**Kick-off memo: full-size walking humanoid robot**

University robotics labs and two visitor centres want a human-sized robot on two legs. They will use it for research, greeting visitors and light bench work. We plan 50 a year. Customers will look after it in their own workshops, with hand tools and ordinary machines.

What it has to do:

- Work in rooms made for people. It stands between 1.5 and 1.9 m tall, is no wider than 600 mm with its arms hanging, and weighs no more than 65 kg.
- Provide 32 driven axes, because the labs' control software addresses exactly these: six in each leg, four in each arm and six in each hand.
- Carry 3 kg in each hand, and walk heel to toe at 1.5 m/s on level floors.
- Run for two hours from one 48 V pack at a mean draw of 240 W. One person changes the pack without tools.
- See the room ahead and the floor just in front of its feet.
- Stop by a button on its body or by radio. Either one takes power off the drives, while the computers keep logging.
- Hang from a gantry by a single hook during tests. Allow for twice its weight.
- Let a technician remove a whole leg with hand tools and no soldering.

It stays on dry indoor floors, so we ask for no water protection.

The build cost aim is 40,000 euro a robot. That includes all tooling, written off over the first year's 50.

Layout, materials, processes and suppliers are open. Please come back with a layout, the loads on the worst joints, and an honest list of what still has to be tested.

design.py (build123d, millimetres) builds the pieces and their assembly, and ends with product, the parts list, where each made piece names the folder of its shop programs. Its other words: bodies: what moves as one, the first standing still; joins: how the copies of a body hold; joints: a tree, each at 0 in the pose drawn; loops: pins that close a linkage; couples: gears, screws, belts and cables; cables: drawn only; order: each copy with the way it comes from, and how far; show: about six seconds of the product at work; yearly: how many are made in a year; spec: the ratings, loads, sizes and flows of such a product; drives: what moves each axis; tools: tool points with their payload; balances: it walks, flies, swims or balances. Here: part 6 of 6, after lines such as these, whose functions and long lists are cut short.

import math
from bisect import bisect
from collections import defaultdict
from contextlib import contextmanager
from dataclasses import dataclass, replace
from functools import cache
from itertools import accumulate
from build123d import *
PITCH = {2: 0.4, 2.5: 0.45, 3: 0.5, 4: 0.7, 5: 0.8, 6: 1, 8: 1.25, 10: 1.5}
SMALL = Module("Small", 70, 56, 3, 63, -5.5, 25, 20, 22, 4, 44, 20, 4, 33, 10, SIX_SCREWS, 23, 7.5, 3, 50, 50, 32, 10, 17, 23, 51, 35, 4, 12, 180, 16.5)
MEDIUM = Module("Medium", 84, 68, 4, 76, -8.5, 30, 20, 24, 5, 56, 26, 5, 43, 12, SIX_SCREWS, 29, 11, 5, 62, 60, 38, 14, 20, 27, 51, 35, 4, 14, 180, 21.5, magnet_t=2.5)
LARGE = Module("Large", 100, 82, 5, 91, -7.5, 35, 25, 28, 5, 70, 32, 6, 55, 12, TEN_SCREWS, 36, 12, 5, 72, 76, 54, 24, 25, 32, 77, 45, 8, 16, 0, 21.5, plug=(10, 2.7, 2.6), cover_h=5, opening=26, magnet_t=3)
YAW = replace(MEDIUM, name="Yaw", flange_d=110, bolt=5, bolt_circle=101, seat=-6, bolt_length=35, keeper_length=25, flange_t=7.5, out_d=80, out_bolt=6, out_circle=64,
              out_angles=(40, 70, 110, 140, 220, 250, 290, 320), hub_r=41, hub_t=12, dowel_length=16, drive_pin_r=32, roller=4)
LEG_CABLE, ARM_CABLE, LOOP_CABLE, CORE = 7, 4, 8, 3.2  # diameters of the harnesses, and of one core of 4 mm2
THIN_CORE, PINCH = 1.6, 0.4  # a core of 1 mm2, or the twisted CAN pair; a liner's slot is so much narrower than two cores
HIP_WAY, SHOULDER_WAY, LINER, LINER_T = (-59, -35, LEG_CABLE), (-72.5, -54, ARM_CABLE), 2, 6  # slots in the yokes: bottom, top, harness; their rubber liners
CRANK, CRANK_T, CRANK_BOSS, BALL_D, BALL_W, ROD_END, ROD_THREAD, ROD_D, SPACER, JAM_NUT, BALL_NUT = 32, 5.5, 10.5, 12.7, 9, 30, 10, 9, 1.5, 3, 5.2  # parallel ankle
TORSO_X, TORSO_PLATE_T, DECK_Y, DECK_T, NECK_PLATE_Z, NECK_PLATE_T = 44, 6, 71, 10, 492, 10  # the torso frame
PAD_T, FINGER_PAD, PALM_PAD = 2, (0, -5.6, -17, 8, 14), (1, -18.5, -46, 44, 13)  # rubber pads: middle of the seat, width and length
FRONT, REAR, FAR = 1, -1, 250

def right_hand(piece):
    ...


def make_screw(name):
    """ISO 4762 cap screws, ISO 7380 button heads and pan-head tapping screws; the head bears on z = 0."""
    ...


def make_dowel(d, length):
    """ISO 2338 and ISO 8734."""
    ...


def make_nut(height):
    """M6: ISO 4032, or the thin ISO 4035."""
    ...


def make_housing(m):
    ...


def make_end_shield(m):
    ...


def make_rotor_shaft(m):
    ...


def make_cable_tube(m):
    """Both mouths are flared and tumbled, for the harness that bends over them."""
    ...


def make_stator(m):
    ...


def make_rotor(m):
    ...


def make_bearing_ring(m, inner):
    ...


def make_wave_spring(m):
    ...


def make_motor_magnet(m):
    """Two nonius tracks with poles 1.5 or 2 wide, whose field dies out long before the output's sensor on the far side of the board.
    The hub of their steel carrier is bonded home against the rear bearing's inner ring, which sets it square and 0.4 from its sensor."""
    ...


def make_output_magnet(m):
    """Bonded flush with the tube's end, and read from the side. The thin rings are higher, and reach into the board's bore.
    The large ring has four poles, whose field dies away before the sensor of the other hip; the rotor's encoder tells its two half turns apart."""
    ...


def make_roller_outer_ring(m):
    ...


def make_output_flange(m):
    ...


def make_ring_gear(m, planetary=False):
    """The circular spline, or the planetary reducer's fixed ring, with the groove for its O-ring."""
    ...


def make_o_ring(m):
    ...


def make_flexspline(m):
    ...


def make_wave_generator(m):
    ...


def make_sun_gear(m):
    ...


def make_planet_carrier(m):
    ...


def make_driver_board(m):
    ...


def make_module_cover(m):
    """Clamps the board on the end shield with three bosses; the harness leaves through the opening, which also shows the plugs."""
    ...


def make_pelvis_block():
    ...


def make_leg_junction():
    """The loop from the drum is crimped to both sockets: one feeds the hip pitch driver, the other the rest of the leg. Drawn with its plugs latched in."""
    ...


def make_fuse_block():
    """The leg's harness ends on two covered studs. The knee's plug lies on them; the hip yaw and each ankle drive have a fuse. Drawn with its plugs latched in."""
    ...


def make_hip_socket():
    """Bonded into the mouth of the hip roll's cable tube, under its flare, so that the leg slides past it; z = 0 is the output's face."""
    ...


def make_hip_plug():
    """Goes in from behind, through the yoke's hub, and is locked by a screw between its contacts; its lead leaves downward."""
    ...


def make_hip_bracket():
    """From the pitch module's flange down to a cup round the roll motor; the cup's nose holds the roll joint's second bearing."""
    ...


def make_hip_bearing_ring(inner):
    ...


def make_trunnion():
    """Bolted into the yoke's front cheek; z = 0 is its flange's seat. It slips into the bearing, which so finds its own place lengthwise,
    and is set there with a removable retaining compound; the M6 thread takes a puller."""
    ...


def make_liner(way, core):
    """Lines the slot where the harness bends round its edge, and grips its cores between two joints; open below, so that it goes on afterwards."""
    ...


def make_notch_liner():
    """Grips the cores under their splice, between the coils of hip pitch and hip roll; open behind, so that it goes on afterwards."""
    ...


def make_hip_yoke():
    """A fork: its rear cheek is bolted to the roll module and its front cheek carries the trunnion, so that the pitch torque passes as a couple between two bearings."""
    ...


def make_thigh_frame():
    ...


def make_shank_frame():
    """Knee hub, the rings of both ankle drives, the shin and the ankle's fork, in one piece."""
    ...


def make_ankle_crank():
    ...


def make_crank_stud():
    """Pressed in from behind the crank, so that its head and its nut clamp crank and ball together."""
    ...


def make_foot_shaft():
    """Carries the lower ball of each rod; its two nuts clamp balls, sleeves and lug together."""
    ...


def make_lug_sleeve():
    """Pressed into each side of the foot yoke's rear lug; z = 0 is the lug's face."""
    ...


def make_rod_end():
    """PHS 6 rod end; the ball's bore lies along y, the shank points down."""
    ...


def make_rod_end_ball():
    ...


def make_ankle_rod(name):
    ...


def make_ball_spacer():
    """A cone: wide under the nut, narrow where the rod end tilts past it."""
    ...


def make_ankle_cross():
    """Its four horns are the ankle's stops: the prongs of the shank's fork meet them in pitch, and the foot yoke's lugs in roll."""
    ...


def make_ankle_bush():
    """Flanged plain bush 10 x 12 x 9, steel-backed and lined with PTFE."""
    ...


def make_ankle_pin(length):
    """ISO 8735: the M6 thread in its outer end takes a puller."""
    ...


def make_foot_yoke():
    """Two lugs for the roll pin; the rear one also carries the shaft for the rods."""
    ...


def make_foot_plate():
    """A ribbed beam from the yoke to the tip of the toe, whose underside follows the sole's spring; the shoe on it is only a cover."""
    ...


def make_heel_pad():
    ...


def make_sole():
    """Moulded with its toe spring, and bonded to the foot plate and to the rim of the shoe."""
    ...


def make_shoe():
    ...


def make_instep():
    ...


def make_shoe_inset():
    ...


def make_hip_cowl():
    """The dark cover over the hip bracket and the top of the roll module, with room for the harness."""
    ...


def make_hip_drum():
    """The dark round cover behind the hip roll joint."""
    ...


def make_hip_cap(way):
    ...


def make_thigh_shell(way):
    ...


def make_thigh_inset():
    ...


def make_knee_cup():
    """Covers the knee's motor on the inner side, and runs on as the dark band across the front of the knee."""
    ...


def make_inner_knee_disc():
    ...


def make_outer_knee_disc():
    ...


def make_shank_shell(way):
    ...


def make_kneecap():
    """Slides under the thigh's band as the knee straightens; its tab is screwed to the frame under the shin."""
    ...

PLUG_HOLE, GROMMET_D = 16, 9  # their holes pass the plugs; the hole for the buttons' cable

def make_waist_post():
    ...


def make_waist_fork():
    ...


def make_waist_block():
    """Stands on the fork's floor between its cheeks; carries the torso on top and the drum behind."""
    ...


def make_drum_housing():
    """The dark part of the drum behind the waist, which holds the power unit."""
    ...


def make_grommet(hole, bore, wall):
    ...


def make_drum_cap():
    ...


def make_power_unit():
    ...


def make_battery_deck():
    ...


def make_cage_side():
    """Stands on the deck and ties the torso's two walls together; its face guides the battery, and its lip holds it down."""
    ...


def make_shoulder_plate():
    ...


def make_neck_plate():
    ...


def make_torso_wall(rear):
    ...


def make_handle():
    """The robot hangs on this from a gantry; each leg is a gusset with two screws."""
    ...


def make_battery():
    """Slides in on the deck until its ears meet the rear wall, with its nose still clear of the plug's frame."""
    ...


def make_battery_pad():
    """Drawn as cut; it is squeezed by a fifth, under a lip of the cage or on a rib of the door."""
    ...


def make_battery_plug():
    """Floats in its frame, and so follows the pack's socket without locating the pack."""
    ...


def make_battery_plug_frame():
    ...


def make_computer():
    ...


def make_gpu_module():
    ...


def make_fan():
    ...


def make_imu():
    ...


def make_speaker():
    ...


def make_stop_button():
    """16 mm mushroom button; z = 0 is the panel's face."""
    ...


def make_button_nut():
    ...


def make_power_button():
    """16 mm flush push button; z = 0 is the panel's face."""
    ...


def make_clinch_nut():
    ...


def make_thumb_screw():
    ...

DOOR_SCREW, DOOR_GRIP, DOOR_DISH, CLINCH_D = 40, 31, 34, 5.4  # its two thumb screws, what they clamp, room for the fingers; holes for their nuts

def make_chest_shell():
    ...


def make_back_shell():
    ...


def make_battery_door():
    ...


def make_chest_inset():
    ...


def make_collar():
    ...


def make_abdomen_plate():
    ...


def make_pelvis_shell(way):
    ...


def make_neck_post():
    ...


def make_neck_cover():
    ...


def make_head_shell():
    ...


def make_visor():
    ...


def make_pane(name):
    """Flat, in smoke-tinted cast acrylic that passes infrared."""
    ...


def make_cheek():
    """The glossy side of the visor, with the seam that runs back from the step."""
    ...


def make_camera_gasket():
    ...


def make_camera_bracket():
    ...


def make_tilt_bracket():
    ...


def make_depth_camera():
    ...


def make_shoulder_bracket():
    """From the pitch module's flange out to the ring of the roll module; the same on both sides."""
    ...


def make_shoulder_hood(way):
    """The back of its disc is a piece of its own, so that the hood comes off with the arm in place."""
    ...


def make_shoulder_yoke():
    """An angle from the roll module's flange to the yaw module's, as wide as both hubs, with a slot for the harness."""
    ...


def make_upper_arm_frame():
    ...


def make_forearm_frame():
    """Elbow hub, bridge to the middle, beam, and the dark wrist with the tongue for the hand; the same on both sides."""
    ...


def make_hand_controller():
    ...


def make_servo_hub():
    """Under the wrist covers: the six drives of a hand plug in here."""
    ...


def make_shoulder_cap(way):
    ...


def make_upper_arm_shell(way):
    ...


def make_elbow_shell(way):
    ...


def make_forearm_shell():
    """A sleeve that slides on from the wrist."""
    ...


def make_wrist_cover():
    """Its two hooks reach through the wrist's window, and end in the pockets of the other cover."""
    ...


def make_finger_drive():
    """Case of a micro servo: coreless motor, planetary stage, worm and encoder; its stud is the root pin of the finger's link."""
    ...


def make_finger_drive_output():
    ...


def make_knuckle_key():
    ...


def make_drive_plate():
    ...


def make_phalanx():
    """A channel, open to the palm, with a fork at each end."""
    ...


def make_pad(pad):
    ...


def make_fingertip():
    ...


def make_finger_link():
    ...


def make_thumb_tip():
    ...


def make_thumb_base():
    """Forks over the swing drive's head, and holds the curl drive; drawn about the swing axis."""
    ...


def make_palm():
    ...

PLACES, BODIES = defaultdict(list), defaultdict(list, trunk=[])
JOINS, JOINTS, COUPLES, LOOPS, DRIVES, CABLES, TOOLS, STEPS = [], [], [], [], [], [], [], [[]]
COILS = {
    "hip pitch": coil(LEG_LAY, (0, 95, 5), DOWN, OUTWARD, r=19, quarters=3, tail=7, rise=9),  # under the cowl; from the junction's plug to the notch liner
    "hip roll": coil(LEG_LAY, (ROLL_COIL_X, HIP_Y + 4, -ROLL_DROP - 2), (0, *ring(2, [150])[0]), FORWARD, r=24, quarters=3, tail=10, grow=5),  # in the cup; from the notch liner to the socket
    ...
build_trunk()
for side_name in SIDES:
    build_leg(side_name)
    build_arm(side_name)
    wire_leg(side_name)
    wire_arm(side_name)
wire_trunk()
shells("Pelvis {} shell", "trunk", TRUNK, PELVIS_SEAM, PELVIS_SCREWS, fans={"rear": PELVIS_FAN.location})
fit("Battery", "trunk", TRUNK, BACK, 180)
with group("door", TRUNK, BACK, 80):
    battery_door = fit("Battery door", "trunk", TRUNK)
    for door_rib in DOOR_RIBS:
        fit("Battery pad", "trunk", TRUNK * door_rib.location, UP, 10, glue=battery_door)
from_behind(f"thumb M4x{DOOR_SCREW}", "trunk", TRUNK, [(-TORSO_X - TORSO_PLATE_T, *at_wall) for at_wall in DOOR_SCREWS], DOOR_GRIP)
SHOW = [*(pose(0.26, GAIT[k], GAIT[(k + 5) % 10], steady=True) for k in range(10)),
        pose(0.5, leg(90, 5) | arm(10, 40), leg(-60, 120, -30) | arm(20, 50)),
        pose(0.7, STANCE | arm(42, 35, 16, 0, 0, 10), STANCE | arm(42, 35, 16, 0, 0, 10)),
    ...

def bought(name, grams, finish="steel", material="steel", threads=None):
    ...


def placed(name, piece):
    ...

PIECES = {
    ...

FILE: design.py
    "Screw thumb M4x40": bought("knurled thumb screw M4x40, head 16", 12, "blackened steel", threads=[{"male": True, "d": 4, "pitch": PITCH[4], "from": [0, 0, 0], "to": [0, 0, -DOOR_SCREW]}]),
}

if __name__ == "__main__":
    assembly = Compound(children=[
        *placed("Small housing", make_housing(SMALL)),  # Small housing
        *placed("Small end shield", make_end_shield(SMALL)),  # Small end shield
        *placed("Small rotor shaft", make_rotor_shaft(SMALL)),  # Small rotor shaft
        *placed("Small cable tube", make_cable_tube(SMALL)),  # Small cable tube
        *placed("Small module cover", make_module_cover(SMALL)),  # Small module cover
        *placed("Small stator", make_stator(SMALL)),  # Small stator
        *placed("Small rotor", make_rotor(SMALL)),  # Small rotor
        *placed("Small bearing inner ring", make_bearing_ring(SMALL, inner=True)),  # Small bearing inner ring
        *placed("Small bearing outer ring", make_bearing_ring(SMALL, inner=False)),  # Small bearing outer ring
        *placed("Small wave spring", make_wave_spring(SMALL)),  # Small wave spring
        *placed("Small O-ring", make_o_ring(SMALL)),  # Small O-ring
        *placed("Small motor encoder ring", make_motor_magnet(SMALL)),  # Small motor encoder ring
        *placed("Small output encoder ring", make_output_magnet(SMALL)),  # Small output encoder ring
        *placed("Medium housing", make_housing(MEDIUM)),  # Medium housing
        *placed("Medium end shield", make_end_shield(MEDIUM)),  # Medium end shield
        *placed("Medium rotor shaft", make_rotor_shaft(MEDIUM)),  # Medium rotor shaft
        *placed("Medium cable tube", make_cable_tube(MEDIUM)),  # Medium cable tube
        *placed("Medium module cover", make_module_cover(MEDIUM)),  # Medium module cover
        *placed("Medium stator", make_stator(MEDIUM)),  # Medium stator
        *placed("Medium rotor", make_rotor(MEDIUM)),  # Medium rotor
        *placed("Medium bearing inner ring", make_bearing_ring(MEDIUM, inner=True)),  # Medium bearing inner ring
        *placed("Medium bearing outer ring", make_bearing_ring(MEDIUM, inner=False)),  # Medium bearing outer ring
        *placed("Medium wave spring", make_wave_spring(MEDIUM)),  # Medium wave spring
        *placed("Medium O-ring", make_o_ring(MEDIUM)),  # Medium O-ring
        *placed("Medium motor encoder ring", make_motor_magnet(MEDIUM)),  # Medium motor encoder ring
        *placed("Medium output encoder ring", make_output_magnet(MEDIUM)),  # Medium output encoder ring
        *placed("Large housing", make_housing(LARGE)),  # Large housing
        *placed("Large end shield", make_end_shield(LARGE)),  # Large end shield
        *placed("Large rotor shaft", make_rotor_shaft(LARGE)),  # Large rotor shaft
        *placed("Large cable tube", make_cable_tube(LARGE)),  # Large cable tube
        *placed("Large module cover", make_module_cover(LARGE)),  # Large module cover
        *placed("Large stator", make_stator(LARGE)),  # Large stator
        *placed("Large rotor", make_rotor(LARGE)),  # Large rotor
        *placed("Large bearing inner ring", make_bearing_ring(LARGE, inner=True)),  # Large bearing inner ring
        *placed("Large bearing outer ring", make_bearing_ring(LARGE, inner=False)),  # Large bearing outer ring
        *placed("Large wave spring", make_wave_spring(LARGE)),  # Large wave spring
        *placed("Large O-ring", make_o_ring(LARGE)),  # Large O-ring
        *placed("Large motor encoder ring", make_motor_magnet(LARGE)),  # Large motor encoder ring
        *placed("Large output encoder ring", make_output_magnet(LARGE)),  # Large output encoder ring
        *placed("Yaw housing", make_housing(YAW)),  # Yaw housing
        *placed("Small crossed roller outer ring", make_roller_outer_ring(SMALL)),  # Small crossed roller outer ring
        *placed("Small output flange", make_output_flange(SMALL)),  # Small output flange
        *placed("Small circular spline", make_ring_gear(SMALL)),  # Small circular spline
        *placed("Small flexspline", make_flexspline(SMALL)),  # Small flexspline
        *placed("Small wave generator", make_wave_generator(SMALL)),  # Small wave generator
        *placed("Ankle crossed roller outer ring", make_roller_outer_ring(SMALL)),  # Ankle crossed roller outer ring
        *placed("Ankle output flange", make_output_flange(SMALL)),  # Ankle output flange
        *placed("Ankle circular spline", make_ring_gear(SMALL)),  # Ankle circular spline
        *placed("Ankle flexspline", make_flexspline(SMALL)),  # Ankle flexspline
        *placed("Ankle wave generator", make_wave_generator(SMALL)),  # Ankle wave generator
        *placed("Medium crossed roller outer ring", make_roller_outer_ring(MEDIUM)),  # Medium crossed roller outer ring
        *placed("Medium output flange", make_output_flange(MEDIUM)),  # Medium output flange
        *placed("Medium circular spline", make_ring_gear(MEDIUM)),  # Medium circular spline
        *placed("Medium flexspline", make_flexspline(MEDIUM)),  # Medium flexspline
        *placed("Medium wave generator", make_wave_generator(MEDIUM)),  # Medium wave generator
        *placed("Yaw crossed roller outer ring", make_roller_outer_ring(YAW)),  # Yaw crossed roller outer ring
        *placed("Yaw output flange", make_output_flange(YAW)),  # Yaw output flange
        *placed("Yaw circular spline", make_ring_gear(YAW)),  # Yaw circular spline
        *placed("Yaw flexspline", make_flexspline(YAW)),  # Yaw flexspline
        *placed("Yaw wave generator", make_wave_generator(YAW)),  # Yaw wave generator
        *placed("Planetary crossed roller outer ring", make_roller_outer_ring(LARGE)),  # Planetary crossed roller outer ring
        *placed("Planetary output flange", make_output_flange(LARGE)),  # Planetary output flange
        *placed("Planetary ring gear", make_ring_gear(LARGE, planetary=True)),  # Planetary ring gear
        *placed("Planetary planet carrier", make_planet_carrier(LARGE)),  # Planetary planet carrier
        *placed("Planetary sun gear", make_sun_gear(LARGE)),  # Planetary sun gear
        *placed("Small driver board", make_driver_board(SMALL)),  # Small driver board
        *placed("Large driver board", make_driver_board(LARGE)),  # Large driver board
        *placed("Pelvis block", make_pelvis_block()),  # Pelvis block
        *placed("Left hip bracket", make_hip_bracket()),  # Left hip bracket
        *placed("Right hip bracket", right_hand(make_hip_bracket())),  # Right hip bracket
        *placed("Hip yoke", make_hip_yoke()),  # Hip yoke
        *placed("Hip trunnion", make_trunnion()),  # Hip trunnion
        *placed("Hip bearing inner ring", make_hip_bearing_ring(inner=True)),  # Hip bearing inner ring
        *placed("Hip bearing outer ring", make_hip_bearing_ring(inner=False)),  # Hip bearing outer ring
        *placed("Left thigh frame", make_thigh_frame()),  # Left thigh frame
        *placed("Right thigh frame", right_hand(make_thigh_frame())),  # Right thigh frame
        *placed("Left shank frame", make_shank_frame()),  # Left shank frame
        *placed("Right shank frame", right_hand(make_shank_frame())),  # Right shank frame
        *placed("Ankle crank", make_ankle_crank()),  # Ankle crank
        *placed("Crank stud", make_crank_stud()),  # Crank stud
        *placed("Foot shaft", make_foot_shaft()),  # Foot shaft
        *placed("Lug sleeve", make_lug_sleeve()),  # Lug sleeve
        *placed("Upper ankle rod", make_ankle_rod("upper")),  # Upper ankle rod
        *placed("Lower ankle rod", make_ankle_rod("lower")),  # Lower ankle rod
        *placed("Rod end", make_rod_end()),  # Rod end
        *placed("Rod end ball", make_rod_end_ball()),  # Rod end ball
        *placed("Jam nut", make_nut(JAM_NUT)),  # Jam nut
        *placed("Ball nut, thread lock", make_nut(BALL_NUT)),  # Ball nut, thread lock
        *placed("Ball spacer", make_ball_spacer()),  # Ball spacer
        *placed("Ankle cross", make_ankle_cross()),  # Ankle cross
        *placed("Ankle bush", make_ankle_bush()),  # Ankle bush
        *placed("Ankle pitch pin", make_ankle_pin(20)),  # Ankle pitch pin
        *placed("Ankle roll pin", make_ankle_pin(45)),  # Ankle roll pin
        *placed("Finger pin", make_dowel(3, 14)),  # Finger pin
        *placed("Link pin", make_dowel(2, 8)),  # Link pin
        *placed("Dowel 3x12", make_dowel(3, 12)),  # Dowel 3x12
        *placed("Dowel 4x10", make_dowel(4, 10)),  # Dowel 4x10
        *placed("Dowel 4x14", make_dowel(4, 14)),  # Dowel 4x14
        *placed("Dowel 5x10", make_dowel(5, 10)),  # Dowel 5x10
        *placed("Dowel 5x16", make_dowel(5, 16)),  # Dowel 5x16
        *placed("Dowel 6x10", make_dowel(6, 10)),  # Dowel 6x10
        *placed("Foot yoke", make_foot_yoke()),  # Foot yoke
        *placed("Foot plate", make_foot_plate()),  # Foot plate
        *placed("Hip cable liner", make_liner(HIP_WAY, CORE)),  # Hip cable liner
        *placed("Shoulder cable liner", make_liner(SHOULDER_WAY, THIN_CORE)),  # Shoulder cable liner
        *placed("Hip notch liner", make_notch_liner()),  # Hip notch liner
        *placed("Heel pad", make_heel_pad()),  # Heel pad
        *placed("Sole", make_sole()),  # Sole
        *placed("Shoe", make_shoe()),  # Shoe
        *placed("Instep", make_instep()),  # Instep
        *placed("Left shoe inset", make_shoe_inset()),  # Left shoe inset
        *placed("Right shoe inset", right_hand(make_shoe_inset())),  # Right shoe inset
        *placed("Left hip cowl", make_hip_cowl()),  # Left hip cowl
        *placed("Right hip cowl", right_hand(make_hip_cowl())),  # Right hip cowl
        *placed("Hip drum", make_hip_drum()),  # Hip drum
        *placed("Left front hip cap", make_hip_cap(FRONT)),  # Left front hip cap
        *placed("Right front hip cap", right_hand(make_hip_cap(FRONT))),  # Right front hip cap
        *placed("Left front thigh shell", make_thigh_shell(FRONT)),  # Left front thigh shell
        *placed("Right front thigh shell", right_hand(make_thigh_shell(FRONT))),  # Right front thigh shell
        *placed("Left front shank shell", make_shank_shell(FRONT)),  # Left front shank shell
        *placed("Right front shank shell", right_hand(make_shank_shell(FRONT))),  # Right front shank shell
        *placed("Left front shoulder cap", make_shoulder_cap(FRONT)),  # Left front shoulder cap
        *placed("Right front shoulder cap", right_hand(make_shoulder_cap(FRONT))),  # Right front shoulder cap
        *placed("Upper arm front shell", make_upper_arm_shell(FRONT)),  # Upper arm front shell
        *placed("Left front elbow shell", make_elbow_shell(FRONT)),  # Left front elbow shell
        *placed("Right front elbow shell", right_hand(make_elbow_shell(FRONT))),  # Right front elbow shell
        *placed("Pelvis front shell", make_pelvis_shell(FRONT)),  # Pelvis front shell
        *placed("Left rear hip cap", make_hip_cap(REAR)),  # Left rear hip cap
        *placed("Right rear hip cap", right_hand(make_hip_cap(REAR))),  # Right rear hip cap
        *placed("Left rear thigh shell", make_thigh_shell(REAR)),  # Left rear thigh shell
        *placed("Right rear thigh shell", right_hand(make_thigh_shell(REAR))),  # Right rear thigh shell
        *placed("Left rear shank shell", make_shank_shell(REAR)),  # Left rear shank shell
        *placed("Right rear shank shell", right_hand(make_shank_shell(REAR))),  # Right rear shank shell
        *placed("Left rear shoulder cap", make_shoulder_cap(REAR)),  # Left rear shoulder cap
        *placed("Right rear shoulder cap", right_hand(make_shoulder_cap(REAR))),  # Right rear shoulder cap
        *placed("Upper arm rear shell", make_upper_arm_shell(REAR)),  # Upper arm rear shell
        *placed("Left rear elbow shell", make_elbow_shell(REAR)),  # Left rear elbow shell
        *placed("Right rear elbow shell", right_hand(make_elbow_shell(REAR))),  # Right rear elbow shell
        *placed("Pelvis rear shell", make_pelvis_shell(REAR)),  # Pelvis rear shell
        *placed("Left thigh inset", make_thigh_inset()),  # Left thigh inset
        *placed("Right thigh inset", right_hand(make_thigh_inset())),  # Right thigh inset
        *placed("Left knee cup", make_knee_cup()),  # Left knee cup
        *placed("Right knee cup", right_hand(make_knee_cup())),  # Right knee cup
        *placed("Inner knee disc", make_inner_knee_disc()),  # Inner knee disc
        *placed("Outer knee disc", make_outer_knee_disc()),  # Outer knee disc
        *placed("Kneecap", make_kneecap()),  # Kneecap
        *placed("Waist post", make_waist_post()),  # Waist post
        *placed("Waist fork", make_waist_fork()),  # Waist fork
        *placed("Waist block", make_waist_block()),  # Waist block
        *placed("Drum housing", make_drum_housing()),  # Drum housing
        *placed("Drum cap", make_drum_cap()),  # Drum cap
        *placed("Abdomen plate", make_abdomen_plate()),  # Abdomen plate
        *placed("Collar", make_collar()),  # Collar
        *placed("Battery deck", make_battery_deck()),  # Battery deck
        *placed("Cage side", make_cage_side()),  # Cage side
        *placed("Shoulder plate", make_shoulder_plate()),  # Shoulder plate
        *placed("Neck plate", make_neck_plate()),  # Neck plate
        *placed("Carry handle", make_handle()),  # Carry handle
        *placed("Front torso wall", make_torso_wall(rear=False)),  # Front torso wall
        *placed("Rear torso wall", make_torso_wall(rear=True)),  # Rear torso wall
        *placed("Chest shell", make_chest_shell()),  # Chest shell
        *placed("Back shell", make_back_shell()),  # Back shell
        *placed("Battery door", make_battery_door()),  # Battery door
        *placed("Left chest inset", make_chest_inset()),  # Left chest inset
        *placed("Right chest inset", right_hand(make_chest_inset())),  # Right chest inset
        *placed("Neck post", make_neck_post()),  # Neck post
        *placed("Neck cover", make_neck_cover()),  # Neck cover
        *placed("Head shell", make_head_shell()),  # Head shell
        *placed("Visor", make_visor()),  # Visor
        *placed("Face plate", make_pane("Face plate")),  # Face plate
        *placed("Visor window", make_pane("Visor window")),  # Visor window
        *placed("Left visor cheek", make_cheek()),  # Left visor cheek
        *placed("Right visor cheek", right_hand(make_cheek())),  # Right visor cheek
        *placed("Camera gasket", make_camera_gasket()),  # Camera gasket
        *placed("Camera bracket", make_camera_bracket()),  # Camera bracket
        *placed("Tilt bracket", make_tilt_bracket()),  # Tilt bracket
        *placed("Power unit", make_power_unit()),  # Power unit
        *placed("Battery", make_battery()),  # Battery
        *placed("Battery plug", make_battery_plug()),  # Battery plug
        *placed("Battery plug frame", make_battery_plug_frame()),  # Battery plug frame
        *placed("Battery pad", make_battery_pad()),  # Battery pad
        *placed("Computer", make_computer()),  # Computer
        *placed("GPU module", make_gpu_module()),  # GPU module
        *placed("Fan", make_fan()),  # Fan
        *placed("Drive fan", make_fan()),  # Drive fan
        *placed("Inertial unit", make_imu()),  # Inertial unit
        *placed("Leg junction", make_leg_junction()),  # Leg junction
        *placed("Fuse block", make_fuse_block()),  # Fuse block
        *placed("Hip socket", make_hip_socket()),  # Hip socket
        *placed("Hip plug", make_hip_plug()),  # Hip plug
        *placed("Drum grommet", make_grommet(PLUG_HOLE, LOOP_CABLE, 7)),  # Drum grommet
        *placed("Wall grommet", make_grommet(GROMMET_D, 6, TORSO_PLATE_T)),  # Wall grommet
        *placed("Speaker", make_speaker()),  # Speaker
        *placed("Stop button", make_stop_button()),  # Stop button
        *placed("Power button", make_power_button()),  # Power button
        *placed("Clinch nut", make_clinch_nut()),  # Clinch nut
        *placed("Button nut", make_button_nut()),  # Button nut
        *placed("Depth camera", make_depth_camera()),  # Depth camera
        *placed("Shoulder bracket", make_shoulder_bracket()),  # Shoulder bracket
        *placed("Shoulder hood", make_shoulder_hood(FRONT)),  # Shoulder hood
        *placed("Shoulder hood back", make_shoulder_hood(REAR)),  # Shoulder hood back
        *placed("Shoulder yoke", make_shoulder_yoke()),  # Shoulder yoke
        *placed("Left upper arm frame", make_upper_arm_frame()),  # Left upper arm frame
        *placed("Right upper arm frame", right_hand(make_upper_arm_frame())),  # Right upper arm frame

        *placed("Forearm frame", make_forearm_frame()),  # Forearm frame
        *placed("Forearm shell", make_forearm_shell()),  # Forearm shell
        *placed("Wrist cover", make_wrist_cover()),  # Wrist cover
        *placed("Hand controller", make_hand_controller()),  # Hand controller
        *placed("Servo hub", make_servo_hub()),  # Servo hub
        *placed("Left palm", make_palm()),  # Left palm
        *placed("Right palm", right_hand(make_palm())),  # Right palm
        *placed("Left thumb base", make_thumb_base()),  # Left thumb base
        *placed("Right thumb base", right_hand(make_thumb_base())),  # Right thumb base
        *placed("Thumb tip", make_thumb_tip()),  # Thumb tip
        *placed("Phalanx", make_phalanx()),  # Phalanx
        *placed("Fingertip", make_fingertip()),  # Fingertip
        *placed("Finger pad", make_pad(FINGER_PAD)),  # Finger pad
        *placed("Palm pad", make_pad(PALM_PAD)),  # Palm pad
        *placed("Finger link", make_finger_link()),  # Finger link
        *placed("Drive plate", make_drive_plate()),  # Drive plate
        *placed("Knuckle key", make_knuckle_key()),  # Knuckle key
        *placed("Finger drive", make_finger_drive()),  # Finger drive
        *placed("Finger drive output", make_finger_drive_output()),  # Finger drive output
        *placed("Screw M10x20, thread lock", make_screw("ISO4762 M10x20")),  # Screw M10x20, thread lock
        *placed("Screw M2.5x10, thread lock", make_screw("ISO4762 M2.5x10")),  # Screw M2.5x10, thread lock
        *placed("Screw M2x6, thread lock", make_screw("ISO4762 M2x6")),  # Screw M2x6, thread lock
        *placed("Screw M3x12, thread lock", make_screw("ISO4762 M3x12")),  # Screw M3x12, thread lock
        *placed("Screw M3x16, thread lock", make_screw("ISO4762 M3x16")),  # Screw M3x16, thread lock
        *placed("Screw M3x20, thread lock", make_screw("ISO4762 M3x20")),  # Screw M3x20, thread lock
        *placed("Screw M3x25, thread lock", make_screw("ISO4762 M3x25")),  # Screw M3x25, thread lock
        *placed("Screw M3x30, thread lock", make_screw("ISO4762 M3x30")),  # Screw M3x30, thread lock
        *placed("Screw M4x10, thread lock", make_screw("ISO4762 M4x10")),  # Screw M4x10, thread lock
        *placed("Screw M4x12, thread lock", make_screw("ISO4762 M4x12")),  # Screw M4x12, thread lock
        *placed("Screw M4x14, thread lock", make_screw("ISO4762 M4x14")),  # Screw M4x14, thread lock
        *placed("Screw M4x20, thread lock", make_screw("ISO4762 M4x20")),  # Screw M4x20, thread lock
        *placed("Screw M4x30, thread lock", make_screw("ISO4762 M4x30")),  # Screw M4x30, thread lock
        *placed("Screw M5x12, thread lock", make_screw("ISO4762 M5x12")),  # Screw M5x12, thread lock
        *placed("Screw M5x16, thread lock", make_screw("ISO4762 M5x16")),  # Screw M5x16, thread lock
        *placed("Screw M5x25, thread lock", make_screw("ISO4762 M5x25")),  # Screw M5x25, thread lock
        *placed("Screw M5x35, thread lock", make_screw("ISO4762 M5x35")),  # Screw M5x35, thread lock
        *placed("Screw M6x12, thread lock", make_screw("ISO4762 M6x12")),  # Screw M6x12, thread lock
        *placed("Screw M6x16, thread lock", make_screw("ISO4762 M6x16")),  # Screw M6x16, thread lock
        *placed("Screw M8x70, thread lock", make_screw("ISO4762 M8x70")),  # Screw M8x70, thread lock
        *placed("Screw button M3x10, thread lock", make_screw("ISO7380 M3x10")),  # Screw button M3x10, thread lock
        *placed("Screw button M3x6, thread lock", make_screw("ISO7380 M3x6")),  # Screw button M3x6, thread lock
        *placed("Screw button M3x8, thread lock", make_screw("ISO7380 M3x8")),  # Screw button M3x8, thread lock
        *placed("Screw button M4x8, thread lock", make_screw("ISO7380 M4x8")),  # Screw button M4x8, thread lock
        *placed("Screw tapping 2.2x9.5", make_screw("TAPPING 2.2x9.5")),  # Screw tapping 2.2x9.5
        *placed("Screw tapping 2.9x13", make_screw("TAPPING 2.9x13")),  # Screw tapping 2.9x13
        *placed("Screw tapping 2.9x16", make_screw("TAPPING 2.9x16")),  # Screw tapping 2.9x16
        *placed("Screw tapping 2.9x19", make_screw("TAPPING 2.9x19")),  # Screw tapping 2.9x19
        *placed("Screw tapping 2.9x32", make_screw("TAPPING 2.9x32")),  # Screw tapping 2.9x32
        *placed("Screw thumb M4x40", make_thumb_screw()),  # Screw thumb M4x40
    ])

product = {
    "name": "SE01 full-size bipedal humanoid robot",
    "yearly": 50,
    "balances": True,
    "pieces": PIECES,
    "bodies": dict(BODIES),
    "joins": JOINS,
    "joints": JOINTS,
    "loops": LOOPS,
    "couples": COUPLES,
    "drives": DRIVES,
    "tools": TOOLS,
    # 48 V drives: battery (10 Ah, 120 A for 10 s) -> floating plug -> red and black lead, 10 mm2 -> power unit (main fuse, precharge, contactor, brake chopper, a fuse for each limb).
    #   The computer shares out the battery's 120 A among the limbs; each driver limits its own current. All cores are fine-stranded, in PTFE (200 C).
    #   Each leg, 90 A for 10 s, slow fuse 50 A, 2 x 4 mm2: loop from the drum -> leg junction -> pitch and roll tubes -> hip socket and plug -> yaw tube -> fuse block.
    #     Every contact behind that fuse bears 60 A, and 120 A for 10 s; the leg's current crosses no board. Each large driver (60 A peak) has a soldered pigtail of 2 x 4 mm2:
    #     the hip pitch's plugs into the junction, the knee's into the fuse block, and the hip roll's is welded into the harness under the cowl, which so belongs to that module.
    #     Three fuses of 15 A in the block each guard one pair of 1 mm2: hip yaw (12 A peak), lower ankle and upper ankle (15 A peak each). The ankle pairs pass the knee together;
    #     the upper one passes by the lower driver, whose second plug hands on only the CAN pair.
    #   Each arm, 20 A for 10 s, slow fuse 15 A, 2 x 1 mm2: waist block, deck -> shoulder pitch -> shoulder roll -> arm yaw -> elbow driver -> hand controller.
    #   A harness carries both poles and a CAN-FD pair, and passes each joint in its cable tube. The joints have no brakes.
    #   Each driver feeds its motor by one sleeve through the end shield, with the thermistor's pair: large 3 x 4 mm2 (28 A rated, 84 A peak), the others 3 x 1 mm2 (8 A, 21 A).
    #   It reads both encoder rings with sensors of its own; the knee drivers and the left hip pitch driver each feed a fan (5 V, 0.15 A).
    #   Through each joint a harness is single, numbered cores for torsion and flexing (class 6 strands, PTFE), with no jacket, braid or lacing: along the tube's axis, and round
    #     the joint's coil. Plugs, studs and the rubber liners hold them on both sides. Crimped contacts are threaded first, and then clicked into their housings.
    #   The small drivers' latching plugs (12 x 7, 15 A, 30 A peak) and the CAN pairs beside the pigtails are not drawn
    # 12 V, 12 A, ahead of the contactor: power unit -> computer (with the four CAN pairs) -> GPU module (with Ethernet) -> two fans.
    # 12 V, 3 A in each forearm: hand controller -> servo hub in the wrist -> six finger drives, each on its own plug; the signal wire of their bus is not drawn
    # 5 V, 2 A: GPU module -> two depth cameras (USB); power unit -> inertial unit (with CAN). Audio: computer -> two speakers.
    # Stop: the button's two contacts and the radio receiver lie in the contactor's coil circuit; the drives go dead, the computers stay on.
    # On and off: power button -> the stop button's cable -> the power unit's start input.
    "cables": CABLES,
    "order": STEPS[0],
    "show": SHOW,
    "spec": {"grams": 55000, "volts": 48, "watts": 240, "run_hours": 2},
}
